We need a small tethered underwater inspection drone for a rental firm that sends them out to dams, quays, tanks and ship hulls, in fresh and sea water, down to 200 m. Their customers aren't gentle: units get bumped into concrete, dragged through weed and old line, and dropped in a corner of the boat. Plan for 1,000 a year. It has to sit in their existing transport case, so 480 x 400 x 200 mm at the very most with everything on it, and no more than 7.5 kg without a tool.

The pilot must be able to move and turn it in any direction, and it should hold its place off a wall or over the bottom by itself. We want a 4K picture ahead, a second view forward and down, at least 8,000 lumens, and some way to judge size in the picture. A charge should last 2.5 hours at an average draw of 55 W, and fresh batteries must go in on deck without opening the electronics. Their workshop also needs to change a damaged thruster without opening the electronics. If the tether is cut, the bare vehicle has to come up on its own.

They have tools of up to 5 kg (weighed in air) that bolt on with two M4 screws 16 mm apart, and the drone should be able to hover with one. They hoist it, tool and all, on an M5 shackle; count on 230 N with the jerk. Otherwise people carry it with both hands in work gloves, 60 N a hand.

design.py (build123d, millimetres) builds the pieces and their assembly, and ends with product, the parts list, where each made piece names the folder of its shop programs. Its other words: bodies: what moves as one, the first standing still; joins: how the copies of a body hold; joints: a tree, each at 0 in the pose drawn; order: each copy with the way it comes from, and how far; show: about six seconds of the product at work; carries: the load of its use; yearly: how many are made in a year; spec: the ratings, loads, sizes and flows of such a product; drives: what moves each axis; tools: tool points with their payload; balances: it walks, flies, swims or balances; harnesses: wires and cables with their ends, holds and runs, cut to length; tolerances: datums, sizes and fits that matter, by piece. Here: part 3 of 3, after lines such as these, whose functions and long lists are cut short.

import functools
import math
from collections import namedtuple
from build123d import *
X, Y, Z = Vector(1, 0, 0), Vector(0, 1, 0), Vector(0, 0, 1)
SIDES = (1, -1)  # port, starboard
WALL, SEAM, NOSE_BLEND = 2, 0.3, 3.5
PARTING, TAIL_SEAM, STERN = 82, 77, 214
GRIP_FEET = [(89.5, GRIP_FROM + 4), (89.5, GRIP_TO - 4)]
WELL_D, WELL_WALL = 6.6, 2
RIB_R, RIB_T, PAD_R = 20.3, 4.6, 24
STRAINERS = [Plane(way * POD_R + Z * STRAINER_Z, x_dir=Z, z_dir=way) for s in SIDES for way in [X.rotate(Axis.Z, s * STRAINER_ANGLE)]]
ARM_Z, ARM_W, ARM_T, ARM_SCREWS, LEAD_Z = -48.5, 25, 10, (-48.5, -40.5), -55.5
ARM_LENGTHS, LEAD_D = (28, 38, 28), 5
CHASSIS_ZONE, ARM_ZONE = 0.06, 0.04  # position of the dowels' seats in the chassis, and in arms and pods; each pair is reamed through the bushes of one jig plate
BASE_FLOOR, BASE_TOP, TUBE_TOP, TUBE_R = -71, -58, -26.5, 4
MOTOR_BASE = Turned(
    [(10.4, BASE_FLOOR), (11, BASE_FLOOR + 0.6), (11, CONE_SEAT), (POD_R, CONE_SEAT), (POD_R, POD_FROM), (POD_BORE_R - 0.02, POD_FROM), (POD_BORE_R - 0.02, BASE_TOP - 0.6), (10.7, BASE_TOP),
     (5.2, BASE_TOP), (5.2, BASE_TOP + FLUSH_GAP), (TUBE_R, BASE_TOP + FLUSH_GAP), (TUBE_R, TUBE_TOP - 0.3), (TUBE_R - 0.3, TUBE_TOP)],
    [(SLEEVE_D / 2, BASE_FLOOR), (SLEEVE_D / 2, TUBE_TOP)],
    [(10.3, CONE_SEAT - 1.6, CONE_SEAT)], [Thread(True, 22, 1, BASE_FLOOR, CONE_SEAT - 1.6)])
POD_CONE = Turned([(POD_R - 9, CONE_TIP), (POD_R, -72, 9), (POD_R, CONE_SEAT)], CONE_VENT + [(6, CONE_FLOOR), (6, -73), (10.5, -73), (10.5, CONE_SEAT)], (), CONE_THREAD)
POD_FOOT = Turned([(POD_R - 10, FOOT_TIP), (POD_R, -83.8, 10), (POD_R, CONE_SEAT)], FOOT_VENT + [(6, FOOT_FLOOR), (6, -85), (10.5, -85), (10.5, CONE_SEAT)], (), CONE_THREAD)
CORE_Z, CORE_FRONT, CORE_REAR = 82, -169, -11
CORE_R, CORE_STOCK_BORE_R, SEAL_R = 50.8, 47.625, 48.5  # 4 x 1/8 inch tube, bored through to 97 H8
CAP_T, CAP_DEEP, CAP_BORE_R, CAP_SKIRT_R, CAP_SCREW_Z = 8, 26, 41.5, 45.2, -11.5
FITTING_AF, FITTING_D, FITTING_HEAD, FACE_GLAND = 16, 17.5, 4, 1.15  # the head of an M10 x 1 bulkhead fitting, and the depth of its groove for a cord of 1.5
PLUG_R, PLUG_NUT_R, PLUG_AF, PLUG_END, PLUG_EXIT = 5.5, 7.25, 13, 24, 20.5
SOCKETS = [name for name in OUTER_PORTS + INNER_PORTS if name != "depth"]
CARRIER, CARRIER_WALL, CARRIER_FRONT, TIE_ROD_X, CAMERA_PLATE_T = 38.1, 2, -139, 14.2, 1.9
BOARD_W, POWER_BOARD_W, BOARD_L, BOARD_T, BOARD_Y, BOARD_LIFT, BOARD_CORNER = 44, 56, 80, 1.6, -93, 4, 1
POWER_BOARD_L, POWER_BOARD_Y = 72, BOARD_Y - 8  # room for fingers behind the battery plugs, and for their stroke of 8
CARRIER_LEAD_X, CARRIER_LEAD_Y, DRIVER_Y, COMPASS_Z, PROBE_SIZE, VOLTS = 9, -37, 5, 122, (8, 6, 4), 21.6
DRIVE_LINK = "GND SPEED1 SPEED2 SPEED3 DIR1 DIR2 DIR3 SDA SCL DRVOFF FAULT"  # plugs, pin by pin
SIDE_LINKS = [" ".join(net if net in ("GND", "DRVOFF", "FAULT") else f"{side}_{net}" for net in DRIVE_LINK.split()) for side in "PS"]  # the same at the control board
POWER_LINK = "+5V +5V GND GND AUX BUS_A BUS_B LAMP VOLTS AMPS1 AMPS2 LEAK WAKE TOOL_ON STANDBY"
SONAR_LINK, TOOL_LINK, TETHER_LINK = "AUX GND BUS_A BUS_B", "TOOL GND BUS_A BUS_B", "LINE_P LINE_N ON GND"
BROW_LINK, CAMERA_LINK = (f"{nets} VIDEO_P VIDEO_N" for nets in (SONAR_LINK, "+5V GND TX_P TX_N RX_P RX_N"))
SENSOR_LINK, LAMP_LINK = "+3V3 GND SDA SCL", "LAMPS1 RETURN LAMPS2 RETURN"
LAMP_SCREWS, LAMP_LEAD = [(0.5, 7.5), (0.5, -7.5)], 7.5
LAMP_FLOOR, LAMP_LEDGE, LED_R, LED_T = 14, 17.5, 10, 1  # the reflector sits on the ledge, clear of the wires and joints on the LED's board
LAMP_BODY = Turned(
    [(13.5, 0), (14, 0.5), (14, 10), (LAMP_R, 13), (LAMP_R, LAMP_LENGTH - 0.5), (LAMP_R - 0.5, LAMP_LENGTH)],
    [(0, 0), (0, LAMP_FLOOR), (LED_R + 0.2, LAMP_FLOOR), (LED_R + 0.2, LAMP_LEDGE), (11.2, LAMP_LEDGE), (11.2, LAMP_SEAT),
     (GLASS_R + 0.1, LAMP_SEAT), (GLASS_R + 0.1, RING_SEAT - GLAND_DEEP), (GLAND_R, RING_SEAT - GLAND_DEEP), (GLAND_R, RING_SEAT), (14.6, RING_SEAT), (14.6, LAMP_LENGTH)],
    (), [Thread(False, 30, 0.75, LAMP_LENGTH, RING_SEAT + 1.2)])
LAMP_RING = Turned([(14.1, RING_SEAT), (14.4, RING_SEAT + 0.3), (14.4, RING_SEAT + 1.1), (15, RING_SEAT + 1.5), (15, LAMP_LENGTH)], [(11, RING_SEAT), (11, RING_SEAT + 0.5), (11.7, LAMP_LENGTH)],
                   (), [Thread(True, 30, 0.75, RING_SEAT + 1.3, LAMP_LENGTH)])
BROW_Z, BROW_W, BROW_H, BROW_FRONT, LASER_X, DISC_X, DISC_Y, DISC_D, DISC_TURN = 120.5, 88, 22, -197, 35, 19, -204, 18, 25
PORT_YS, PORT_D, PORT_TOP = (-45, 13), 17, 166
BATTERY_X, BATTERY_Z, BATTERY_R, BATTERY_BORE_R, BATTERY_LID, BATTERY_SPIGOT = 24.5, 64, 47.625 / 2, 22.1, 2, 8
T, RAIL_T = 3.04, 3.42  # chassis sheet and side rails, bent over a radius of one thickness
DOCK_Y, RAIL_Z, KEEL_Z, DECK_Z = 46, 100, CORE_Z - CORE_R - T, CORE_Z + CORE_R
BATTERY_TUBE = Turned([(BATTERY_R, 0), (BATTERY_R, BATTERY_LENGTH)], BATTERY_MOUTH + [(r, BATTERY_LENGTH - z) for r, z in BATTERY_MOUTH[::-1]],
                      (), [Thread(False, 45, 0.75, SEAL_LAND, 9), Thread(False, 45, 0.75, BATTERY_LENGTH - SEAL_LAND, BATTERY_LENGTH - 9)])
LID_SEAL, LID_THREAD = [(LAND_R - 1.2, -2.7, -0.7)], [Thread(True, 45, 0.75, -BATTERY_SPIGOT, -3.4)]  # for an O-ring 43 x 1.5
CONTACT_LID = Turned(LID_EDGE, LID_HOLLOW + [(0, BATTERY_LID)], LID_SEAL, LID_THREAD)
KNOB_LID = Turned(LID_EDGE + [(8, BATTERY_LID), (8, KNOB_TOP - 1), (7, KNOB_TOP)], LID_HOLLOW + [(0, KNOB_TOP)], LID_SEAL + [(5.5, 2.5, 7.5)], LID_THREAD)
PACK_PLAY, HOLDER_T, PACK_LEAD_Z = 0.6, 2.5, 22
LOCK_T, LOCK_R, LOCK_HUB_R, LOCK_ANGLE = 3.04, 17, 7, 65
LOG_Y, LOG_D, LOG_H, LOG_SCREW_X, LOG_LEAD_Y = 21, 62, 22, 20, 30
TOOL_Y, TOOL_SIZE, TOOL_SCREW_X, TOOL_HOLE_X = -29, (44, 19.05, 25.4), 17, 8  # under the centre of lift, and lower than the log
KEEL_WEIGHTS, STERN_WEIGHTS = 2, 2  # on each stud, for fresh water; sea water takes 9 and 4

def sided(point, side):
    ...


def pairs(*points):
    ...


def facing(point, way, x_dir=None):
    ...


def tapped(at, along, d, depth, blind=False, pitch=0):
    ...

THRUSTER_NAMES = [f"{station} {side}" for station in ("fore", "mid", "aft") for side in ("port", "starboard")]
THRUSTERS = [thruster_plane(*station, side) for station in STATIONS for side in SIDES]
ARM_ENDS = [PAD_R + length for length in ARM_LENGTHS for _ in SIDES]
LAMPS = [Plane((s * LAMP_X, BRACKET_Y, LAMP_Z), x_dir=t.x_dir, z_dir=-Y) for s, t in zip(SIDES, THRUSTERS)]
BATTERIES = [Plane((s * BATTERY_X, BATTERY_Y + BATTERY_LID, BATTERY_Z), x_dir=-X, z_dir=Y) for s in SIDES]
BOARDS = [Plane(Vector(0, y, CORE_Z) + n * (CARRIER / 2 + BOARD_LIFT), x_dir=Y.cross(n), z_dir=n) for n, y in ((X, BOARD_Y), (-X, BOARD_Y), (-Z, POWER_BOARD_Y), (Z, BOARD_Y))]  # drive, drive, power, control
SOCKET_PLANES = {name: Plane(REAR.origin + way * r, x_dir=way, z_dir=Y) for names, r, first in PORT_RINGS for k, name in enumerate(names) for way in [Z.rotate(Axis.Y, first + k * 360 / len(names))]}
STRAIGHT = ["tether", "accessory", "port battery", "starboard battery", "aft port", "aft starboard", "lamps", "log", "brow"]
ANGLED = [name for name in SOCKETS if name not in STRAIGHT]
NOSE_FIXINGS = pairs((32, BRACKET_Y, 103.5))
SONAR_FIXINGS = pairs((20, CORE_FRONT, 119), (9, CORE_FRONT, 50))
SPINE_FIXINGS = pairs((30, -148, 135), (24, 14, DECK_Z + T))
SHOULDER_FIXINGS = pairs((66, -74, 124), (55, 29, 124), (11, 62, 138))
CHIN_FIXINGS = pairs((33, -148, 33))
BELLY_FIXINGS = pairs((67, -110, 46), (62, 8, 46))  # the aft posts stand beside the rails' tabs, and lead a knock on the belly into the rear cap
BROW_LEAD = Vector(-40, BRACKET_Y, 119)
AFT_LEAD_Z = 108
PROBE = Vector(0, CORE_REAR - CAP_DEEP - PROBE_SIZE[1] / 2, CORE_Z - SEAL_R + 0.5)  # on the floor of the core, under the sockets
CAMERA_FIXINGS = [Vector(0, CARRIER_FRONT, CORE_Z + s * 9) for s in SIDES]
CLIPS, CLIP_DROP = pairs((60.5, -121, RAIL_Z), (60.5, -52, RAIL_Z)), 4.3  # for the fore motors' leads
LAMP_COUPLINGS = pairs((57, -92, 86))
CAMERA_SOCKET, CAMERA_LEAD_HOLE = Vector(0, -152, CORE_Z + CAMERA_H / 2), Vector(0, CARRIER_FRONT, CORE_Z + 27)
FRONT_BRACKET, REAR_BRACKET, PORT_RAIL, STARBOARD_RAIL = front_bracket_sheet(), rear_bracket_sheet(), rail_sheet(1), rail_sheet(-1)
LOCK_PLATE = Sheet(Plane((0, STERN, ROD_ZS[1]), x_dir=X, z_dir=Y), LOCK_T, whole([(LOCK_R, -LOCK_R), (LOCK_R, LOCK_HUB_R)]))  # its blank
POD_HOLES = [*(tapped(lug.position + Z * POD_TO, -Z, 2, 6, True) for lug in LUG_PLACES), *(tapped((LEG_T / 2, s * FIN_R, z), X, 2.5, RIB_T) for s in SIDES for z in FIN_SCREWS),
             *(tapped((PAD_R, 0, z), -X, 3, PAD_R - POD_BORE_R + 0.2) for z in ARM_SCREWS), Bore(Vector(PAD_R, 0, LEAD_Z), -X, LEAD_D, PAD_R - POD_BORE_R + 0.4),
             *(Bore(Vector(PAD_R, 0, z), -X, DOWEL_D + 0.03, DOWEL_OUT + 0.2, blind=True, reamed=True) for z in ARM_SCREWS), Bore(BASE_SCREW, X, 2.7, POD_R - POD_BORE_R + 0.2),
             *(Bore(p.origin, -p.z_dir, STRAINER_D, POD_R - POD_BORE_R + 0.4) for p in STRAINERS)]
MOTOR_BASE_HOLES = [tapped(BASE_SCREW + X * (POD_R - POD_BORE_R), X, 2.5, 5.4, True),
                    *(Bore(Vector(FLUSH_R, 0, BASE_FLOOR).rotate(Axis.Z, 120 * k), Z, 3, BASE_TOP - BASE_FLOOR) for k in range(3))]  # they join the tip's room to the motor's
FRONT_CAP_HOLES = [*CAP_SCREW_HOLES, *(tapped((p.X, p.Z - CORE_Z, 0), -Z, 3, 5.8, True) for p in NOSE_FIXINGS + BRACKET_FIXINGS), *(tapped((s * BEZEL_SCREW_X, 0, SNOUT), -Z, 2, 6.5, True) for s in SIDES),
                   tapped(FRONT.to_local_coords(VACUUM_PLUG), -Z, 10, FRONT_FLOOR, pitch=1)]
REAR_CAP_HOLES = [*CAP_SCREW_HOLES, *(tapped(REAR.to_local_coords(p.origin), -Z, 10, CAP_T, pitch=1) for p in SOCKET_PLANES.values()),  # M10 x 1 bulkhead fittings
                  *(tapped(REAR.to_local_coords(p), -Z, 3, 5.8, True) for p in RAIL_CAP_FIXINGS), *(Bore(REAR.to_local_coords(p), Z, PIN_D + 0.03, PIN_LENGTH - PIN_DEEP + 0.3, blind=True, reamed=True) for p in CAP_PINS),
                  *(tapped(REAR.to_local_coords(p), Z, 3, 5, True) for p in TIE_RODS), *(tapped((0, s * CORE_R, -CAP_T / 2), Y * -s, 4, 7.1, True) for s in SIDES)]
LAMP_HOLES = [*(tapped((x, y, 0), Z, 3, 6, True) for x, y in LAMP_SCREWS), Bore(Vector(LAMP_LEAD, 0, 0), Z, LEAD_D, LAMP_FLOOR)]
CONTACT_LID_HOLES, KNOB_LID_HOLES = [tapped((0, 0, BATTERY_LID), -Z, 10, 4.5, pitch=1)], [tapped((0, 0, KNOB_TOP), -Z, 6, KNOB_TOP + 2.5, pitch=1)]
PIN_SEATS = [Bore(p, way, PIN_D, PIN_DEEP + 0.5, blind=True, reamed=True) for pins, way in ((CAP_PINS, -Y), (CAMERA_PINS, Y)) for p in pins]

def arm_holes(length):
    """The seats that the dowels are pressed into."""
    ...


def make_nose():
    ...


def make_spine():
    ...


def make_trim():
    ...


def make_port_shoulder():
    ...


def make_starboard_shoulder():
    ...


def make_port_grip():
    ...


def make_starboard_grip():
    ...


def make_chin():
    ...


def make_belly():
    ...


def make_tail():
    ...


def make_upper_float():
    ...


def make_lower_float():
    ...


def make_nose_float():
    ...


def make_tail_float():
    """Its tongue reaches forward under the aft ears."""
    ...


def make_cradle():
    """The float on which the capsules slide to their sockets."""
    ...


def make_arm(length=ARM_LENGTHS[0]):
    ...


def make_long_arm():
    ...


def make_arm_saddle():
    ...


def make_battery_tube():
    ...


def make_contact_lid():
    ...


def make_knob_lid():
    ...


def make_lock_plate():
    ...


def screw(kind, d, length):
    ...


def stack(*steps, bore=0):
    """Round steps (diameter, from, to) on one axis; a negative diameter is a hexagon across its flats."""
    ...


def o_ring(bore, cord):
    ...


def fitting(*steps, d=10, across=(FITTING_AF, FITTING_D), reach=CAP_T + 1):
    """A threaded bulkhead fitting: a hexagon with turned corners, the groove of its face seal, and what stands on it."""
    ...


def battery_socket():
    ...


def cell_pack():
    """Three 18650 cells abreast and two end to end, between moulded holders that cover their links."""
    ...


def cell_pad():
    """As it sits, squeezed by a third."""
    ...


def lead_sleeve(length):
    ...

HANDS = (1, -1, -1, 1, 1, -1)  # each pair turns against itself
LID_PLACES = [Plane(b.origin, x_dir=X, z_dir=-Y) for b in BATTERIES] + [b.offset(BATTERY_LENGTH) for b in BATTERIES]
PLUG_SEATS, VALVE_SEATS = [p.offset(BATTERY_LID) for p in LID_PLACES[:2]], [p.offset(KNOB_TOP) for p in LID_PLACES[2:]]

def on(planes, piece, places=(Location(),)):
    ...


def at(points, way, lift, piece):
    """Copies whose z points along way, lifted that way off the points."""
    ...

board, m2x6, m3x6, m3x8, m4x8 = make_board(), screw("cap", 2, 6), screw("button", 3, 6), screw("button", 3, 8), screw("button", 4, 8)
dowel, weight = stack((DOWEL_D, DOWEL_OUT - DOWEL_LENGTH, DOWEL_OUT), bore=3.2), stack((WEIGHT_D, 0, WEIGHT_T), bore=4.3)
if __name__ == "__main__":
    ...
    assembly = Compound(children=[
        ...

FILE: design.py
        *on(THRUSTERS[:2] + THRUSTERS[4:], make_arm()),  # Arm
        *on(THRUSTERS[2:4], make_long_arm()),  # Long arm
        *on(THRUSTERS[4:], make_arm_saddle()),  # Arm saddle
        *[t.location * facing((x, 0, z), way) * dowel for t, end in zip(THRUSTERS, ARM_ENDS) for x, way in ((PAD_R, -X), (end, X)) for z in ARM_SCREWS],  # Arm dowel
        *on(THRUSTERS[:2] + THRUSTERS[4:], stack((3, -40, 0), (-5.5, 0, 2)), [facing((ARM_ENDS[0] + T, 0, z), X) for z in ARM_SCREWS]),  # Arm screw
        *on(THRUSTERS[2:4], stack((3, -50, 0), (-5.5, 0, 2)), [facing((ARM_ENDS[2] + RAIL_T, 0, z), X) for z in ARM_SCREWS]),  # Long arm screw
        *on(THRUSTERS[:2] + THRUSTERS[4:], lead_sleeve(ARM_LENGTHS[0] + 16), [facing((ARM_ENDS[0] + T + 1, 0, LEAD_Z), X)]),  # Arm sleeve
        *on(THRUSTERS[2:4], lead_sleeve(ARM_LENGTHS[1] + 17), [facing((ARM_ENDS[2] + RAIL_T + 1, 0, LEAD_Z), X)]),  # Long arm sleeve
        *on(LAMPS, lead_sleeve(12), [facing((LAMP_LEAD, 0, -T - 1), -Z)]),  # Lamp gland
        *at([BROW_LEAD], Y, 5, lead_sleeve(5)),  # Brow sleeve
        *on(BATTERIES, make_battery_tube()),  # Battery tube
        *on(BATTERIES, cell_pack()),  # Cell pack
        *on(LID_PLACES[:2], make_contact_lid()),  # Contact lid
        *on(LID_PLACES[2:], make_knob_lid()),  # Knob lid
        *on(LID_PLACES, o_ring(43, 1.5), [Pos(Z=(low + high) / 2) for _, low, high in LID_SEAL]),  # Battery seal
        *on(PLUG_SEATS, fitting((12, FITTING_HEAD, FITTING_HEAD + 9), reach=5)),  # Battery plug
        *on(PLUG_SEATS, battery_socket(), [Pos(Z=FITTING_HEAD)]),  # Battery socket
        *on(VALVE_SEATS, fitting(d=6, across=(12, 13.3), reach=8)),  # Relief valve
        *on(VALVE_SEATS, o_ring(6.5, 1.5), [Pos(Z=FACE_GLAND / 2)]),  # Valve seal
        *on(LID_PLACES[2:], cell_pad()),  # Cell pad
        Location() * make_lock_plate(),  # Lock plate-1
        *at([LOCK_PLATE.plane.origin], Y, LOCK_T, stack((4, -12, 0), (8, 0, 6), (16, 6, 9.5))),  # Thumb screw
        Location() * make_nose_float(),  # Nose float-1
        Location() * make_upper_float(),  # Upper float-1
        Location() * make_lower_float(),  # Lower float-1
        Location() * make_tail_float(),  # Tail float-1
        Location() * make_cradle(),  # Cradle-1
        Location() * make_nose(),  # Nose-1
        Location() * make_spine(),  # Spine-1
        Location() * make_trim(),  # Trim-1
        Location() * make_port_shoulder(),  # Port shoulder-1
        Location() * make_starboard_shoulder(),  # Starboard shoulder-1
        Location() * make_port_grip(),  # Port grip-1
        Location() * make_starboard_grip(),  # Starboard grip-1
        Location() * make_chin(),  # Chin-1
        Location() * make_belly(),  # Belly-1
        Location() * make_tail(),  # Tail-1
        *at(NOSE_FIXINGS, -Y, WELL_WALL, screw("button", 3, 10)),  # Nose screw
        *at(SHOULDER_FIXINGS + SPINE_FIXINGS, Z, WELL_WALL, m3x6),  # Cover screw
        *at(CHIN_FIXINGS + BELLY_FIXINGS, -Z, WELL_WALL, m3x6),  # Cover screw
        *at(pairs(*((x, y, PARTING + SEAM) for x, y in GRIP_FEET)), -Z, 0, screw("button", 2.9, 13)),  # Grip screw
    ])


# ---------------------------------------------------------------- wiring
# Rails   VBAT 21.6 V, 40 A: two capsules, each through AWG12, a 25 A fuse, a shunt, a main switch and an ideal diode on the power board
#         Fused from VBAT on that board: each drive board 15 A, each lamp 2 A, AUX 1 A, and TOOL 3 A, whose switch also limits to 3 A and is off until asked for
#         +5V, 2 A: buck on the power board; +3V3, 0.6 A: regulator on the control board; STANDBY, 0.4 mA: from either capsule through 10k
# Load    rated 6 x 2.7 A + lamps 2.6 + the rest 0.6 = 19.4 A, which one capsule bears; peak with a tool 6 x 5.1 + 6.2 = 37 A
#         The controller reads both shunts and eases the thrust at 20 A a capsule; a pack's own cut-out acts before its fuse
# Motors  one MCF8316A each (4 A, 8 A peak; sensorless, braked electrically) with its own SPEED and DIR lines, three to a drive board and its own I2C bus; AWG18 through socket, plug, ear, arm and pod
# Lamps   1.3 A each, switched on the power board; Doppler log and brow sonar: AUX; accessory port: TOOL; one RS-485 bus for all three; chin head: AUX, echo and video through the brow sonar
#         Two TVS arrays on the control board clamp that bus to ground, one on the side of the sonars and one on the side of the accessory port
# Camera  +5V, the chin camera's video, and Ethernet to the modem on the control board, which drives the tether port; depth sensor and compass: +3V3 and I2C; leak probe: LEAK
# On      the switch on the pilot's controller closes the tether's second pair (ON), a loop of 54 ohms. Below 175 ohms a comparator pulls WAKE low, which closes both main switches
#         The open pair stands at 0.3 V, too little for electrolysis: sea water across the port or a cut tether passes next to no direct current, and leaves the vehicle off
# Stop    DRVOFF is pulled high on each drive board, so the motors are off on lock, link loss, leak or reset, and the vehicle rises slowly
def lead(copy, at, out, row, pitch):
    return {"on": copy, "by": "lead", "at": Vector(at), "out": out, "row": row, "pitch": pitch}


def jack(k, ref, threaded=False):
    return {"board": BOARD_COPIES[k], "ref": ref, "keyed": "numbered housings; plugs of one size have the same pins, so a swap harms nothing", "fitted_in_place": threaded}


def socket_copy(name):
    return f"Bulkhead socket-{SOCKETS.index(name) + 1}" if name in SOCKETS else "Depth sensor-1"


def plug_copy(name):
    return f"Straight plug-{STRAIGHT.index(name) + 1}" if name in STRAIGHT else f"Angled plug-{ANGLED.index(name) + 1}"


def dry_side(name, pitch):
    return lead(socket_copy(name), SOCKET_PLANES[name].origin - Y * (CAP_T + 1), -Y, Z if name in THRUSTER_NAMES else X, pitch)


def wet_side(name, poles):
    plane, straight = SOCKET_PLANES[name], name in STRAIGHT
    amps, mm2 = {2: (25, 3.5), 3: (10, 1), 4: (5, 1), 6: (2, 0.25)}[poles]
    return {"on": socket_copy(name), "drawn": plug_copy(name), "by": f"M12 {poles}", "amps": amps, "mm2": mm2, "keyed": "each plug's key fits only its own socket", "fitted_in_place": name in THRUSTER_NAMES,
            "at": plane.from_local_coords((0, 0, PLUG_END) if straight else (PLUG_NUT_R, 0, PLUG_EXIT)), "out": Y if straight else plane.x_dir}


def wires(nets, size, amps, ends="ab", colours=None):
    """Pin to pin, in order. Supply nets carry amps."""
    signals, out = iter(colours or "white grey yellow orange violet blue pink brown green white".split()), []
    for pin, net in enumerate(nets.split(), 1):
        colour = "black" if net in ("GND", "RETURN") else "red" if net.startswith(("+", "BAT", "VBAT", "AUX", "LAMPS", "TOOL")) else next(signals)
        out.append([net, f"{ends[0]}.{pin}", f"{ends[1]}.{pin}", f"{size} {colour}", amps if colours or colour in ("black", "red") else 0.02])
    return out


def phases(suffix, ends="ab"):
    return wires(" ".join(f"{phase}{suffix}" for phase in "ABC"), "AWG18 PTFE", 8, ends, ("orange", "violet", "grey"))


def loom(name, after, a, b, cores, length, *way, cover="twisted", **more):
    return {"name": name.capitalize(), "after": after, "ends": {"a": a, "b": b}, "runs": [{"via": ["a", length, *way, "b"], **({"cover": cover} if cover else {})}], "wires": cores, **more}


def round_core(y, r, *angles):
    return [Vector(0, y, CORE_Z) + Z.rotate(Axis.Y, angle) * r for angle in angles]


def on_tube(y, angle, lift=1.9):
    return {"by": "tape", "on": "Core tube-1", "at": round_core(y, CORE_R + lift, angle)[0], "along": Y}


def motor_lead(k):
    """The stator's end, and the way through pod, arm and ear."""
    plane = THRUSTERS[k]
    start, *way = (plane.from_local_coords((x, 0, LEAD_Z)) for x in (9, PAD_R, ARM_ENDS[k], ARM_ENDS[k] + (RAIL_T if k in (2, 3) else T) + 2))
    return lead(f"Stator-{k + 1}", start, plane.x_dir, plane.y_dir, 1.75), way


def clip(i):
    return {"by": f"Cable clip-{i + 1}", "at": CLIPS[i] - Z * CLIP_DROP, "along": Y}


def side_harnesses(k):
    s, side = SIDES[k], SIDE_NAMES[k].lower()
    here = lambda *points: [sided(p, s) for p in points]
    (fore, fore_way), (mid, mid_way), (aft, aft_way) = (motor_lead(k + 2 * n) for n in range(3))
    battery, capsule = wires(f"GND BAT{k + 1}", "AWG12 PTFE", 20), BATTERIES[k].from_local_coords
    on_ear = {"by": "tape", "on": "Rear bracket-1", "at": THRUSTERS[4 + k].from_local_coords((ARM_ENDS[4] + T + 1.9, -22 * s, ARM_Z - 2)), "along": THRUSTERS[4 + k].y_dir}
    return [
        *(loom(f"{station} {side} phases", INSIDE, jack(k, f"J{n}", True), dry_side(f"{station} {side}", 2.5), phases(n), length, *here(*way), cover=None)
          for n, (station, length, *way) in enumerate((("fore", 32), ("mid", 35), ("aft", 42, (31, -33, 58)))[::s], 1)),
        loom(f"{side} battery inlet", INSIDE, jack(2, f"J{k + 1}", True), dry_side(f"{side} battery", 4), battery, 85, *here((21, -39, 58), (23, -35, 82), (23.5, -32, 104)), cover=None),
        loom(f"{side} drive supply", INSIDE, jack(2, f"J{k + 3}"), jack(k, "J4"), wires(f"GND DRIVE{k + 1}>VBAT", "AWG16 silicone", 15), 48, *round_core(POWER_BOARD_Y - 55, 34, s * 135, s * 108), cover=None),
        loom(f"{side} drive link", INSIDE, jack(3, f"J{k + 5}"), jack(k, "J5"), wires(" ".join(a if a == b else f"{a}>{b}" for a, b in zip(SIDE_LINKS[k].split(), DRIVE_LINK.split())), "AWG28", 0.1),
             75, *round_core(BOARD_Y - 16.5, 42, s * 25, s * 48, s * 72), cover=None),
        loom(f"{side} capsule", f"Cell pack-{k + 1}", lead(f"Cell pack-{k + 1}", capsule((0, 17, PACK_LEAD_Z)), -Y, X, 3.2), {**lead(f"Battery plug-{k + 1}", capsule((0, 2, 4.3)), Z, X, 3.2), "by": "solder"}, battery, 29, cover=None),
        loom(f"{side} battery lead", plug_copy(f"{side} battery"), lead(f"Battery socket-{k + 1}", capsule((0, 0, -BATTERY_LID - FITTING_HEAD - 12)), -Y, X, 3.2), wet_side(f"{side} battery", 2), battery, 66, cover=None),
        loom(f"aft {side} lead", plug_copy(f"aft {side}"), aft, wet_side(f"aft {side}", 3), phases("_AFT"), 84, *aft_way, *here((6, 76, 114)), "g", 98,
             *here((4.5, DOCK_Y + T, AFT_LEAD_Z + 2), (9, 36, 96), (14, 31, 70), (19, 25, 56)), holds={"g": on_ear}),
        loom(f"mid {side} lead", plug_copy(f"mid {side}"), mid, wet_side(f"mid {side}", 3), phases("_MID"), 118, *mid_way, *here((64, -93, 69), (54, -80, 69)), "g", 70, *here((55, -3, 68), (50, 8, 67)), holds={"g": on_tube(-45, s * 103)}),
        loom(f"fore {side} lead", plug_copy(f"fore {side}"), fore, wet_side(f"fore {side}", 3), phases("_FORE"), 100, *fore_way, *here((55.5, -151, 78), (61, -138, 92)), "c1", 71, "c2", 80, *here((59, -5, 95), (52, 8, 96)),
             holds={"c1": clip(k), "c2": clip(2 + k)}),
        lamp_tail(k),
    ]


def lamp_coupling(k, out, mate):
    return {"by": "M8 2", "at": LAMP_COUPLINGS[k], "out": out, "mates": mate}


def lamp_tail(k):
    """Each lamp is potted and tested with its own short lead and plug."""
    lamp = LAMPS[k]
    pads, *way = (lamp.from_local_coords(p) for p in ((3, -7, LAMP_FLOOR + LED_T + 0.6), (LAMP_LEAD, -2, LAMP_FLOOR + LED_T + 0.8), (LAMP_LEAD, 0, LAMP_FLOOR - 4), (LAMP_LEAD, 0, -T - 4)))
    led = {**lead(f"LED module-{k + 1}", pads, (lamp.x_dir + lamp.y_dir * 0.6).normalized(), (lamp.y_dir - lamp.x_dir * 0.6).normalized(), 2), "by": "solder", "after": f"LED module-{k + 1}"}
    return loom(f"{SIDE_NAMES[k]} lamp tail", "@bow", led, lamp_coupling(k, -Y, f"Lamp lead.{'ab'[k]}"), wires(f"LAMPS{k + 1} RETURN", "AWG22 PTFE", 1.3), 52, *way, "g", 23, holds={"g": on_tube(-143, SIDES[k] * 83, 1.3)}, cover=None)


def lamp_lead():
    """It forks from one plug on the core to both lamps' couplings."""
    ends, holds, runs = {"plug": wet_side("lamps", 4)}, {}, []
    for k, (s, end) in enumerate(zip(SIDES, "ab")):
        ends[end], holds[f"{end}1"] = lamp_coupling(k, Y, f"{SIDE_NAMES[k]} lamp tail.b"), on_tube(-38, s * 90, 1.3)
        runs.append({"via": [end, 27, f"{end}1", 115, *(sided(p, s) for p in ((50, -10, 66), (38, -2, 46), (22, 10, 38), (9, 23, 42))), "plug"], "cover": "twisted"})
    cores = [[net, f"{'ab'[pin // 2]}.{pin % 2 + 1}", f"plug.{pin + 1}", *rest] for pin, (net, _, _, *rest) in enumerate(wires(LAMP_LINK, "AWG22 PTFE", 1.3))]
    return {"name": "Lamp lead", "after": plug_copy("lamps"), "ends": ends, "holds": holds, "runs": runs, "wires": cores}


SIDE_NAMES = ("Port", "Starboard")
BOARD_COPIES = ["Drive board-1", "Drive board-2", "Power board-1", "Control board-1"]
INSIDE = "Board screw-16"  # the step after which the leads in the core are laid

SONAR_WIRES, BROW_WIRES, TETHER_WIRES = wires(SONAR_LINK, "AWG26 PTFE", 0.2), wires(BROW_LINK, "AWG26 PTFE", 0.25), wires(TETHER_LINK, "AWG26 PTFE", 0.02)
SENSOR_WIRES, TOOL_WIRES = wires(SENSOR_LINK, "AWG28", 0.02), wires(TOOL_LINK, "AWG22 PTFE", 3)
HARNESSES = [
    *side_harnesses(0), *side_harnesses(1), lamp_lead(),
    *(loom(f"{name} tail", INSIDE, jack(3, ref), dry_side(name, 1.25), cores, length, (x, CARRIER_LEAD_Y, CORE_Z + CARRIER / 2 - 1), cover=None)
      for name, ref, cores, length, x in (("brow", "J1", BROW_WIRES, 40, -11.5), ("depth", "J2", SENSOR_WIRES, 55, -6), ("log", "J3", SONAR_WIRES, 55, 6), ("tether", "J4", TETHER_WIRES, 40, 11.5))),
    loom("lamp outlet", INSIDE, jack(2, "J5"), dry_side("lamps", 1.5), wires(LAMP_LINK, "AWG24 PTFE", 1.3), 50, cover=None),
    loom("accessory tail", INSIDE, jack(2, "J6"), dry_side("accessory", 1.5), TOOL_WIRES, 140, *round_core(BOARD_Y + 8, 43, -160, -130, -100, -70), *round_core(BOARD_Y + 20, 39, -48), "g", 42, cover=None,
         holds={"g": {"by": "tape", "on": "Carrier-1", "at": (-CARRIER / 2 - 1.7, BOARD_Y + 47, CORE_Z + CARRIER / 2 - 1), "along": Y}}),
    loom("leak lead", INSIDE, jack(2, "J7"), lead("Leak probe-1", PROBE + Z * PROBE_SIZE[2], Z, X, 1.25), wires("LEAK GND", "AWG28", 0.02), 36, cover=None),
    loom("power link", INSIDE, jack(3, "J7"), jack(2, "J8"), wires(POWER_LINK, "AWG28", 0.6), 125, *round_core(BOARD_Y + 2.5, 43, 45, 75, 105, 135, 162), cover=None),
    loom("camera link", INSIDE, jack(3, "J8"), {"on": "Camera-1", "by": "JST GH 8", "at": CAMERA_SOCKET, "out": Z, "row": X}, wires(CAMERA_LINK, "AWG28", 0.6), 22, (0, -146, 109)),
    loom("compass lead", INSIDE, jack(3, "J9"), lead("Compass-1", (0, CARRIER_FRONT + 3, COMPASS_Z), Y, X, 1.25), SENSOR_WIRES, 20, cover=None),
    loom("brow lead", plug_copy("brow"), lead("Brow sonar-1", BROW_LEAD, Y, X, 0.6), wet_side("brow", 6), BROW_WIRES, 50, BROW_LEAD + Y * 8, "g1", 81, "g2", 115, (-34, -5, 120), (-20, 14, 123), (-11, 26, 110), (-11, 23, 96),
         holds={"g1": on_tube(-125, -47), "g2": on_tube(-45, -47)}),
    loom("chin link", "Sonar screw-4", lead("Chin sonar-1", (14, -178, 52), X, Y, 0.9), lead("Brow sonar-1", (21, -178, BROW_Z - BROW_H / 2), -Z, Y, 0.9), wires("AUX GND ECHO_P ECHO_N VIDEO_P VIDEO_N", "AWG26 PTFE", 0.05), 65, (22, -178, 62), (22, -178, CORE_Z)),
    loom("log lead", plug_copy("log"), lead("Doppler log-1", (0, LOG_LEAD_Y, KEEL_Z), Z, X, 0.9), wet_side("log", 4), SONAR_WIRES, 60, (5, 29, 62)),
    loom("tether lead", plug_copy("tether"), lead("Deck port-2", (0, PORT_YS[1] + 8, 141), Y, X, 0.9), wet_side("tether", 4), TETHER_WIRES, 85, (-2, 36, 138), (-4, 38, 126), (0, 28, 100)),
    loom("accessory lead", plug_copy("accessory"), lead("Deck port-1", (8, PORT_YS[0], 141), X, Z, 1.25), wet_side("accessory", 4), TOOL_WIRES, 65, (16, -34, 141), "g", 75, (13, 34, 136), (11, 39, 126), (4, 27, 118),
         holds={"g": {"by": "glue", "on": "Port deck-1", "at": (13.5, 10, DECK_Z + T + 1.6), "along": Y}}),
]


# ---------------------------------------------------------------- product
def some(name, *numbers):
    return [f"{name}-{n}" for n in numbers]


def share(name, k, each):
    """The copies that belong to unit k, counted from 1."""
    return some(name, *range((k - 1) * each + 1, k * each + 1))


def put(copies, way=None, travel=40):
    return {"put": [copies] if isinstance(copies, str) else copies, **({} if way is None else {"from": way, "travel": travel})}


def group(name, *steps):
    return {"group": name, "steps": list(steps)}


def threads(piece=None, holes=()):
    return [*({"male": t.male, "d": t.d, "pitch": t.pitch, "from": Z * t.start, "to": Z * t.end} for t in (piece.threads if piece else ())),
            *({"male": False, "d": h.d, "pitch": h.pitch, "from": h.at, "to": h.at + h.along * h.depth} for h in holes if h.pitch)]


def stud(d, pitch, start, end):
    return [{"male": True, "d": d, "pitch": pitch, "from": Z * start, "to": Z * end}]


def dowel_seats(holes, zone):
    return {"features": [{"at": h.at + h.along * h.depth / 2, "d": h.d, "position": zone} for h in holes if h.reamed]}


def made(material, finish, *names, **more):
    return {name: {"folder": name.lower().replace(" ", "_"), "material": material, "finish": finish, **more, **({"threads": PLANNED[name]} if name in PLANNED else {})} for name in names}


def bought(what, finish, grams=None, **more):
    return {"bought": what, "finish": finish, **({"grams": grams} if grams else {}), **more}


def screws(standard, *names):
    return {name: bought(standard, "stainless steel", material=STEEL) for name in names}


ALLOY, SHEET_ALLOY, STEEL = "aluminium 6061-T6", "aluminium 5052-H32", "stainless steel 316"
BLACK, YELLOW, BLACK_ANODISED = "#202124 plastic", "#e2cf0a plastic", "#26272b anodised"
PLANNED = {"Rear cap": threads(holes=REAR_CAP_HOLES), "Motor base": threads(MOTOR_BASE, MOTOR_BASE_HOLES), "Pod cone": threads(POD_CONE), "Pod foot": threads(POD_FOOT), "Lamp body": threads(LAMP_BODY, LAMP_HOLES), "Lamp ring": threads(LAMP_RING),
           "Battery tube": threads(BATTERY_TUBE), "Contact lid": threads(CONTACT_LID, CONTACT_LID_HOLES), "Knob lid": threads(KNOB_LID, KNOB_LID_HOLES), "Front cap": threads(holes=FRONT_CAP_HOLES)}
MOTOR = "frameless flooded brushless outrunner motor 1626, 9N12P, potted stator, 21.6 V 110 W peak"
BROW = "forward Doppler sonar head with two red scaling lasers and a through-link for the chin head, 21.6 V 4 W, 200 m"
CHIN = "chin head for the forward Doppler sonar: 1 MHz transducer and a 1080p camera behind glass, balanced video, 21.6 V 1 W, 200 m"
PROPELLERS = [f"{'Right' if hand > 0 else 'Left'} propeller-{HANDS[:k + 1].count(hand)}" for k, hand in enumerate(HANDS)]
HUBS = [copy.replace("Right propeller", "Rotor hub").replace("propeller", "rotor hub") for copy in PROPELLERS]
TIPS = some("Pod foot", 1, 2) + some("Pod cone", 1, 2, 3, 4)
TIP_STRAINERS = some("Strainer", 13, 14) + some("Vent strainer", 1, 2, 3, 4)
ARMS = some("Arm", 1, 2) + some("Long arm", 1, 2) + some("Arm", 3, 4)


def thruster_steps(k, plane):
    z, x = plane.z_dir, plane.x_dir
    legs, rings, sleeves = share("Guard leg", k, 2), share("Guard ring", k, 2), share("Sleeve bearing", k, 2)
    return [
        group(f"guard {k}", put(rings), {"put": legs, "along": rings[0]}),  # then the hoops are butt-welded and the eyes crimped
        group(f"rotor {k}", put(HUBS[k - 1]), put(f"Shaft-{k}", z, 75), put(f"Rotor-{k}", -z, 60)),
        group(f"arm {k}", put(ARMS[k - 1]), put(share("Arm dowel", 2 * k - 1, 2), -x), put(share("Arm dowel", 2 * k, 2), x), *([put(f"Arm saddle-{k - 4}", -x)] if k > 4 else [])),
        group(f"stator {k}", put(f"Motor base-{k}"), put(f"Stator-{k}", z), put(sleeves[0], z), put(sleeves[1], -z)),
        group(f"tip {k}", put(TIPS[k - 1]), put(TIP_STRAINERS[k - 1], z)),
        # The stator's leads are drawn out through the pod's side as it slides in; the rotor follows from the duct's end.
        group(f"thruster {k}", put(f"Pod-{k}"), *(put(mesh, Plane(plane.location * p.location).z_dir) for mesh, p in zip(share("Strainer", k, 2), STRAINERS)),
              put(f"@stator {k}", -z, 70), put(f"Pod screw-{k}", -x), put(f"@rotor {k}", z, 70), put(f"Shaft collar-{k}", -z), put(f"Collar screw-{k}", x),
              put(f"Duct-{k}", z), put(share("Duct screw", k, 2), z), put(PROPELLERS[k - 1], z), put(share("Propeller screw", k, 2), z),
              put(f"Grille-{k}", z), put(f"@tip {k}", -z), put(f"@guard {k}", -z, 130), put(share("Guard screw", k, 4), -x)),
    ]


def mount_steps(k):
    x, (kind, number) = THRUSTERS[k - 1].x_dir, ARMS[k - 1].split("-")
    return [put(f"@arm {k}", -x), put(f"@thruster {k}", -x, 60), put(share(f"{kind} screw", int(number), 2), x, 52), put(f"{kind} sleeve-{number}", x, 56)]


def lamp_steps(k):
    return group(f"lamp {k}", put(f"Lamp body-{k}"), put(f"Lamp gland-{k}", Y), *(put(copy, -Y) for copy in (f"LED module-{k}", f"Reflector-{k}", f"Window-{k}", f"Window seal-{k + 1}", f"Lamp ring-{k}")))


def rail_steps(k):
    return group(f"rail {k}", put(f"{SIDE_NAMES[k - 1]} rail-1"), *mount_steps(k + 2), put([*some("Shoulder post", k, k + 2), f"Deck post-{k}"], Z), put(some("Post screw", k, k + 2, k + 4), -Z),
                 put(some("Belly post", k, k + 2), -Z), put(some("Post screw", k + 6, k + 8), Z), put(some("Cable clip", *range(k, len(CLIPS) + 1, 2)), -Z))


def battery_steps(k):
    return group(f"battery {k}", put(f"Contact lid-{k}"), put(f"Fitting seal-{len(SOCKET_PLANES) + 1 + k}", -Y), put(f"Battery plug-{k}", -Y), put(f"Battery seal-{k}", Y), put(f"Cell pack-{k}", Y), put(f"Battery tube-{k}", Y, 170), put(f"@lid {k}", Y))


def plug_step(name, way):
    return {"put": [plug_copy(name)], "path": [Y * 9, Vector(way) * 70]}


def shoulder_steps(k):
    side = SIDE_NAMES[k - 1]
    return group(f"shoulder {k}", put(f"{side} shoulder-1"), put(f"{side} grip-1", X * SIDES[k - 1]), put(some("Grip screw", k, k + 2), -Z))


ORDER = [
    *(step for k, plane in enumerate(THRUSTERS, 1) for step in thruster_steps(k, plane)),
    *(step for k in (1, 2) for step in (lamp_steps(k), rail_steps(k), group(f"lid {k}", put(f"Knob lid-{k}"), put([f"Battery seal-{k + 2}", f"Cell pad-{k}"], -Y), put(f"Valve seal-{k}", Y), put(f"Relief valve-{k}", Y)), battery_steps(k), shoulder_steps(k))),
    group("carrier", put("Carrier-1"), put(some("Carrier dowel", 1, 2), Y), put(some("Carrier dowel", 3, 4), -Y)),
    group("camera", put("Camera plate-1"), put("Camera-1", -Y), put(some("Camera screw", 1, 2), Y), put("Compass-1", Y)),
    group("front cap", put("Front cap-1"), put(some("Core seal", 3, 4), Y), *(put(copy, -Y) for copy in ("Dome-1", "Window seal-1", f"Fitting seal-{len(SOCKET_PLANES) + 1}", "Vacuum plug-1"))),
    group("brow", put(["Brow sonar-1", *some("Transducer rim", 1, 2), *some("Laser window", 1, 2)]), put("Brow sleeve-1", Y)),
    group("bow", put("Front bracket-1"), *mount_steps(1), *mount_steps(2), put("@brow", -Y), put(["Chin sonar-1", "Chin rim-1", "Chin window-1", "Chin camera-1"], -Y),
          put(share("Sonar screw", 1, 4), Y), put("@lamp 1", -Y), put("@lamp 2", -Y), put(share("Lamp screw", 1, 4), Y, 9)),
    group("keel", put("Keel-1"), put(["Doppler log-1", "Tool mount-1"], -Z), put(some("Keel screw", 2, 3, 4, 5) + some("Weight stud", 1, 2), Z)),
    group("dock", put("Rear bracket-1"), put(some("Battery socket", 1, 2), Y), put(some("Tail bolt", 1, 2), -Y), put("Tail post-2", Y)),
    group("deck", put("Port deck-1"), put(some("Deck port", 1, 2), Z), put("Anchor-1", Z), put("Anchor screw-1", -Z)),
    group("spine", put("Spine-1"), put("Trim-1", (Y + Z).normalized(), 100)),
    group("nose", put("Nose-1"), put("Nose float-1", Y, 60)),
    group("tail", put("Tail-1"), put(["Tail float-1", "Cradle-1"], -Y, 140)),
    put("Rear cap-1"),
    put(share("Fitting seal", 1, len(SOCKET_PLANES)), Y), put(["Depth sensor-1", *share("Bulkhead socket", 1, len(SOCKETS))], Y), put(some("Core seal", 1, 2), -Y), put("Leak probe-1", -Y),
    put(some("Tie rod", 1, 2), -Y), put("@carrier", -Y, 140), put("@camera", -Y), put(some("Tie rod nut", 1, 2), -Y),
    put("Thermal pad-1", X), put("Thermal pad-2", -X),
    *(put(copy, plane.z_dir) for k, plane in enumerate(BOARDS, 1) for copy in (share("Board spacer", k, 4), BOARD_COPIES[k - 1], share("Board screw", k, 4))),
    put("Core tube-1", -Y, 190), put("@front cap", -Y, 70), put(some("Core screw", 2, 3), X), put(some("Core screw", 1, 4), -X),
    put("@rail 1", X, 60), put("@rail 2", -X, 60), put(share("Rail screw", 1, 4), Y, 20),
    put("@bow", -Y, 70), put(share("Bracket screw", 1, 4), -Y), put(some("Tab screw", 1, 2), -Y), put("Bezel-1", -Y), put(some("Bezel screw", 1, 2), -Y),
    put("@keel", -Z), put("Keel screw-1", -Z),
    *(plug_step(name, Y - SOCKET_PLANES[name].x_dir) for name in ANGLED), *(plug_step(name, Y) for name in ("lamps", "log", "brow")),  # with the torque socket, while the stern is open
    put("@deck", Z), put(["Anchor bolt-1", *some("Post screw", 11, 12)], Z), plug_step("tether", Y), plug_step("accessory", Y),
    put("@dock", Y), put(some("Tab screw", 3, 4, 5, 6, 7, 8), Y), plug_step("port battery", (1, 0, 0.1)), plug_step("starboard battery", (-1, 0, 0.1)),  # with a spanner, from over the rails
    put("Upper float-1", Z, 80), put("@shoulder 1", Z, 100), put("@shoulder 2", Z, 100), put(share("Cover screw", 1, 6), Z),
    *mount_steps(5), *mount_steps(6), plug_step("aft port", (1, 0, -0.6)), plug_step("aft starboard", (-1, 0, -0.6)),  # with a spanner, through the open bilge
    put("Tail post-1", Y),
    put("@spine", Z, 100), put(some("Cover screw", 7, 8, 9, 10), Z), put(some("Port cap", 1, 2), Z),
    put("Lower float-1", -Z, 110), {"put": ["Chin-1"], "path": [Z * -22, Y * 20, Z * -80]}, put("Belly-1", -Z, 100), put(some("Cover screw", 11, 12, 13, 14, 15, 16), -Z),
    put("@nose", -Y, 70), put(some("Nose screw", 1, 2), -Y),
    put("@tail", Y, 150), *(put(f"Trim weight-{2 * KEEL_WEIGHTS + k + 1}", Y) for k in range(STERN_WEIGHTS)), put("Tail screw-1", Y),
    *(put(share("Trim weight", k + 1, 2), -Z) for k in range(KEEL_WEIGHTS)), put(some("Weight nut", 1, 2), -Z),
    put("@battery 1", Y, 180), put("@battery 2", Y, 180), put("Lock plate-1", Y), put("Thumb screw-1", Y),
]

# Screws, nuts and pod tips are set with medium threadlocker, away from the covers: the screws of nose, covers and tail have a nylon patch instead, and the grips' screws go in dry.
# The trim weights, on bare threads of keel and tail post, are the anodes of the wetted aluminium.
# The vehicle weighs 6.0 kg and displaces 6.1 litres, with its centre of lift 1.7 mm over its centre of mass; it is trimmed in a tank to lie level and about 65 g light.
# At 200 m the foam has shrunk by 38 to 57 cm3 and the denser water gives back 5 g, so 13 g of lift or more are left to raise a dead vehicle.
# A tool of 5 kg in air weighs 31 N in water if it is of aluminium, which the four canted thrusters hold at their rating; denser tools carry floats.
product = {
    "name": "Six-thruster underwater inspection ROV",
    "yearly": 1000,
    "pieces": {
        **made("PC-ABS", BLACK, "Nose", "Spine", "Chin", "Port grip", "Starboard grip", "Tail"),
        **made("PC-ABS", YELLOW, "Port shoulder", "Starboard shoulder", "Belly"),
        **made("ABS", "chrome", "Trim"),
        **made("foam", "#2b2c30 plastic", "Nose float", "Upper float", "Lower float", "Tail float", "Cradle"),  # moulded to FOAM_DENSITY
        **made("acetal (POM)", BLACK, "Duct", "Grille"),
        **made("PA6-GF30", BLACK, "Right propeller", "Left propeller"),
        **made(ALLOY, BLACK_ANODISED, "Rear cap", "Front cap", "Core tube", "Lamp body", "Motor base", "Rotor hub", "Left rotor hub", "Pod cone", "Pod foot", "Battery tube", "Contact lid", "Knob lid", "Tool mount"),
        **made(ALLOY, "anodised aluminium", "Bezel", inside=BLACK_ANODISED),
        **made(ALLOY, "anodised aluminium", "Reflector", "Lamp ring", "Shoulder post", "Deck post", "Belly post", "Tail post"),
        **made("aluminium 6063-T6", "anodised aluminium", "Carrier"),
        **made("aluminium 6063-T6", BLACK_ANODISED, "Pod", "Arm", "Long arm"),
        **made(SHEET_ALLOY, BLACK_ANODISED, "Front bracket", "Rear bracket", "Port rail", "Starboard rail", "Camera plate", "Keel", "Port deck", "Lock plate", "Arm saddle"),
        **made(SHEET_ALLOY, "anodised aluminium", "Guard leg", "Anchor"),
        **made(STEEL, "stainless steel", "Shaft", "Guard ring"),
        **made("FR4", "green", "Drive board", "Power board", "Control board"),
        **screws("ISO7380 M3x6", "Core screw", "Camera screw", "Tab screw", "Cover screw"),
        **screws("ISO7380 M3x8", "Bracket screw", "Rail screw", "Lamp screw", "Post screw"),
        **screws("ISO7380 M3x10", "Nose screw"),
        **screws("ISO7380 M4x8", "Keel screw"),
        **screws("ISO7380 M4x10", "Anchor screw"),
        **screws("ISO7380 M4x16", "Tail screw"),
        **screws("ISO7380 M4x25", "Weight stud"),
        **screws("ISO7380 M4x35", "Anchor bolt"),
        **screws("ISO7380 M2.5x6", "Pod screw"),
        **screws("ISO7380 M2.5x8", "Guard screw"),
        **screws("ISO7380 M2.5x10", "Board screw"),
        **screws("ISO4762 M2x6", "Propeller screw"),
        **screws("ISO4762 M2x8", "Duct screw"),
        **screws("ISO4017 M3x40", "Arm screw"),
        **screws("ISO4017 M3x50", "Long arm screw"),
        **screws("ISO10642 M2x8", "Bezel screw"),
        **screws("ISO10642 M3x8", "Sonar screw"),
        **screws("TAPPING 2.9x13", "Grip screw"),
        **screws("ISO4026 M2.5x3", "Collar screw"),
        **screws("ROD M3x130", "Tie rod"),
        **screws("ISO4017 M4x10", "Tail bolt"),
        **screws("ISO4032 M3", "Tie rod nut"),
        **screws("ISO4032 M4", "Weight nut"),
        "Trim weight": bought("zinc anode disc 30 x 2 with a hole of 4.3", "zinc steel", 10, material="zinc"),
        "Arm dowel": bought("hollow dowel sleeve 4 h6 x 3.2 x 6", "stainless steel", 0.2, material=STEEL),
        "Carrier dowel": bought("dowel pin 2 m6 x 8, ISO 2338", "stainless steel", 0.2, material=STEEL),
        "Strainer": bought("flanged cup strainer 5 x 1.8, woven wire of 0.2 mm mesh", "stainless steel", 0.1, material=STEEL),
        "Vent strainer": bought("flanged cup strainer 5 x 1.8, PTFE-coated woven wire of 0.2 mm mesh, which stays open to air when splashed", "stainless steel", 0.1, material=STEEL),
        "Thumb screw": bought("knurled thumb screw DIN 464 M4x12 with a locking patch", "stainless steel", 9, material=STEEL, threads=stud(4, 0.7, 0, -12)),
        "Core seal": bought("ORING 93x2", "black rubber", material="rubber NBR"),
        "Window seal": bought("ORING 25x1.5", "black rubber", material="rubber NBR"),
        "Fitting seal": bought("ORING 10.5x1.5", "black rubber", material="rubber NBR"),
        "Valve seal": bought("ORING 6.5x1.5", "black rubber", material="rubber NBR"),
        "Battery seal": bought("ORING 43x1.5", "black rubber", material="rubber NBR"),
        "Window": bought("toughened glass disc 25 x 3", "clear", 4, material="glass"),
        "Dome": bought("optical glass dome 19.6 x 2 with a flange 25 x 3", "clear", 5, material="glass"),
        "Relief valve": bought("pressure relief valve M6, opens outward at 0.7 bar, 300 m", "anodised aluminium", 2, threads=stud(6, 1, 0, -8)),
        "Cell pad": bought("self-adhesive flame-retardant foam ring 36 x 28 x 9", "black rubber", 1, material="foam"),
        "Board spacer": bought("nylon spacer 4.5 x 2.7 x 4", "white plastic", 0.05, material="PA6"),
        **{name: bought("silicone sleeving 4.1 x 5.15, cut to length", "black rubber", material="silicone") for name in ("Arm sleeve", "Long arm sleeve")},
        "Brow sleeve": bought("cable bush 4.1 x 5.15 x 5", "black rubber", material="rubber CR"),
        "Lamp gland": bought("cable bush 4.1 x 5.15 x 12, potted with epoxy round the lead", "black rubber", material="rubber CR"),
        "Cable clip": bought("nylon push-in cable clip for 3.5 mm cable and a 3.4 mm hole", "black plastic", 0.1, material="PA6"),
        "Thermal pad": bought("self-adhesive thermal gap pad 36 x 14 x 4.5, 6 W/mK", "grey rubber", 6, material="silicone"),
        "Sleeve bearing": bought("flanged polymer plain bearing 4 x 5.5 x 6", "#d8d0b0 plastic", 0.2, material="acetal (POM)"),
        "Shaft collar": bought("shaft collar DIN 705 A 4 x 8 x 5", "stainless steel", 1.5, material=STEEL, threads=threads(holes=[tapped((4, 0, 0), -X, 2.5, 2)])),
        "Stator": bought(MOTOR, "copper", 33),
        "Rotor": bought(MOTOR, "stainless steel", 26),
        "Bulkhead socket": bought("underwater bulkhead socket M10x1 in an anodised shell, with leads, coded by its use: 2 poles 25 A, 3 poles 10 A, 4 poles 5 A or 6 poles 2 A, 300 m", "anodised aluminium", 8,
                                  threads=[*stud(10, 1, 0, -CAP_T - 1), *stud(12, 1, FITTING_HEAD, 13)]),
        **{f"{kind} plug": bought(f"underwater cable plug, {kind.lower()}, coded, with a coupling nut M12x1 of 13 across flats, potted on", "black plastic", 6, threads=threads(holes=[tapped(Z * (FITTING_HEAD + 0.5), Z, 12, 8.5, pitch=1)])) for kind in ("Straight", "Angled")},
        "Deck port": bought("sealed 4-pole port M10x1 in an anodised shell, with side lead, 5 A, 300 m", "anodised aluminium", 19, threads=stud(10, 1, 0, -T)),
        "Port cap": bought("sealing cap for the port", "black rubber", 2, material="rubber CR"),
        "Battery plug": bought("wet-mate coaxial power plug M10x1, 25 A", "gold", 12, threads=stud(10, 1, 0, -5)),
        "Battery socket": bought("wet-mate coaxial power socket M16x1, 25 A", "stainless steel", 13, threads=stud(16, 1, 3, 12)),
        "Depth sensor": bought("depth and temperature sensor MS5837-30BA in an anodised M10x1 bulkhead, 3.3 V", "anodised aluminium", 6, threads=stud(10, 1, 0, -CAP_T - 1)),
        "Vacuum plug": bought("vacuum test plug M10x1 with a hexagon socket", "anodised aluminium", 4, threads=stud(10, 1, 0, -CAP_T - 1)),
        "Leak probe": bought("sponge-tipped leak probe 8 x 6 x 4 with lead", "#3a6fc4 plastic", 0.3),
        "Compass": bought("three-axis compass module LIS3MDL 14 x 8 x 3 with lead, I2C, 3.3 V", "green plastic", 0.6),
        "Camera": bought("4K network camera module, 1/1.8 inch, lens of 146 degrees under water, two dowel holes, two-channel encoder and card, 5 V 3 W", "#30343c plastic", 60, threads=threads(holes=[tapped(p - Y * CAMERA_PLATE_T, -Y, 3, 6) for p in CAMERA_FIXINGS])),
        "LED module": bought("COB LED module with driver and thermal fold-back from 70 C on a notched metal core of 20 mm, 21.6 V 28 W, 5000 lm, 5500 K", "#e8dc50 plastic", 3),
        "Cell pack": bought("Li-ion pack 6S1P of high-drain 18650 cells, 21.6 V 3.2 Ah 69 Wh, 20 A, with thermistor and a protection board that cuts out at 23 A and resets", "#2a62b8 plastic", 300),
        "Brow sonar": bought(BROW, "#2b2c30 plastic", 130, threads=threads(holes=[tapped(p - Y * T, -Y, 3, 7) for p in SONAR_FIXINGS[:2]])),
        "Transducer rim": bought(BROW, "stainless steel", 1),
        "Laser window": bought(BROW, "stainless steel", 2),
        "Chin sonar": bought(CHIN, "#34363b plastic", 55, threads=threads(holes=[tapped(p - Y * T, -Y, 3, 7) for p in SONAR_FIXINGS[2:]])),
        "Chin rim": bought(CHIN, "stainless steel", 0.2),
        "Chin window": bought(CHIN, "clear", 1.4, material="glass"),
        "Chin camera": bought(CHIN, "#15161a plastic", 1),
        "Doppler log": bought("four-beam Doppler velocity log, 1 MHz, 21.6 V 4 W, 300 m", "#2b2c30 plastic", 170, threads=threads(holes=[tapped(p, -Z, 4, 8) for p in pairs((LOG_SCREW_X, 0, 0))])),
    },
    "bodies": {"hull": ["Rear cap-1"], **{f"{name} rotor": [f"Rotor-{k}", HUBS[k - 1], f"Shaft-{k}", f"Shaft collar-{k}", f"Collar screw-{k}", PROPELLERS[k - 1], *share("Propeller screw", k, 2)] for k, name in enumerate(THRUSTER_NAMES, 1)}},
    "joins": [
        *([f"{a}-{k}", b, how] for k, hub in enumerate(HUBS, 1) for a, b, how in (("Stator", f"Motor base-{k}", "glue"), ("Shaft", hub, "press"), ("Rotor", hub, "glue"), ("Grille", f"Duct-{k}", "snap"))),
        *([dowel, arm, "press"] for k, arm in enumerate(ARMS, 1) for dowel in share("Arm dowel", k, 4)),
        *([sleeve, f"Motor base-{k}", "press"] for k in range(1, 7) for sleeve in share("Sleeve bearing", k, 2)),
        *([ring, leg, "crimp"] for k in range(1, 7) for ring in share("Guard ring", k, 2) for leg in share("Guard leg", k, 2)),
        *([mesh, f"Pod-{k}", "glue"] for k in range(1, 7) for mesh in share("Strainer", k, 2)),
        *([mesh, tip, "glue"] for mesh, tip in zip(TIP_STRAINERS, TIPS)),
        *([pin, "Carrier-1", "press"] for pin in share("Carrier dowel", 1, len(PIN_SEATS))),
        *([f"Arm saddle-{k}", arm, "glue"] for k, arm in enumerate(ARMS[4:], 1)),
        *([f"{a}-{k}", f"{b}-{k}", how] for k in (1, 2) for a, b, how in (("Port cap", "Deck port", "press"), ("Cell pack", "Contact lid", "glue"), ("Thermal pad", "Drive board", "glue"), ("Lamp gland", "Lamp body", "glue"),
                                                                       ("LED module", "Lamp body", "glue"), ("Reflector", "Lamp body", "glue"), ("Cell pad", "Knob lid", "glue"))),  # the LED with thermal epoxy
        *([f"Cable clip-{k + 1}", f"{SIDE_NAMES[k % 2]} rail-1", "snap"] for k in range(len(CLIPS))),
        *([arm.replace("-", " sleeve-"), f"Pod-{k}", "press"] for k, arm in enumerate(ARMS, 1)),  # rubber, pushed in by hand
        ["Trim-1", "Spine-1", "glue"], ["Cradle-1", "Tail-1", "glue"], ["Tail float-1", "Tail-1", "glue"], ["Nose float-1", "Nose-1", "glue"],
        ["Leak probe-1", "Rear cap-1", "glue"], ["Compass-1", "Camera plate-1", "glue"], ["Brow sleeve-1", "Brow sonar-1", "glue"],
    ],
    "joints": [{"name": name, "type": "hinge", "on": "hull", "moves": f"{name} rotor", "at": plane.origin + plane.z_dir * (TUBE_TOP + BASE_FLOOR) / 2, "axis": plane.z_dir} for name, plane in zip(THRUSTER_NAMES, THRUSTERS)],
    "drives": [{"joint": name, "by": [f"Stator-{k}", f"Rotor-{k}"], "rated": 0.08, "peak": 0.15, "speed": 5500 * 6, "brake": False} for k, name in enumerate(THRUSTER_NAMES, 1)],
    "tools": [{"on": "Tool mount-1", "at": [0, TOOL_Y, KEEL_Z - TOOL_SIZE[2]], "payload_kg": 5}],
    "carries": [{"on": ["Tool mount-1"], "newtons": 49}],
    "balances": True,  # it swims
    "tolerances": {
        **{name: dowel_seats(sheet.drilled, CHASSIS_ZONE) for name, sheet in (("Front bracket", FRONT_BRACKET), ("Rear bracket", REAR_BRACKET), ("Port rail", PORT_RAIL), ("Starboard rail", STARBOARD_RAIL))},
        **{name: dowel_seats(holes, ARM_ZONE) for name, holes in (("Arm", arm_holes(ARM_LENGTHS[0])), ("Long arm", arm_holes(ARM_LENGTHS[1])), ("Pod", POD_HOLES))},
    },
    "harnesses": HARNESSES,
    "order": ORDER,
    "show": [
        {"light": True, "seconds": 0.5},
        *({"move": {name: 360 * hand * n for name, hand, n in zip(THRUSTER_NAMES, HANDS, turns)}, "seconds": 1.5, "steady": True}
          for turns in ((-3, -3, 0, 0, 3, 3), (-3, -3, -4, -4, 3, 3), (-1, -5, -2, -6, 1, 5), (2, -8, -2, -6, 4, 2))),
    ],
    "spec": {"size": [430, 345, 185], "grams": 6500, "volts": VOLTS, "watts": 55, "run_hours": 2.5,
             "loads": [{"on": "Anchor-1", "newtons": 230, "way": Z}, *({"on": f"{side} grip-1", "newtons": 60, "way": Z} for side in SIDE_NAMES)]},  # hoisted with a jerk, or carried, with its payload
}
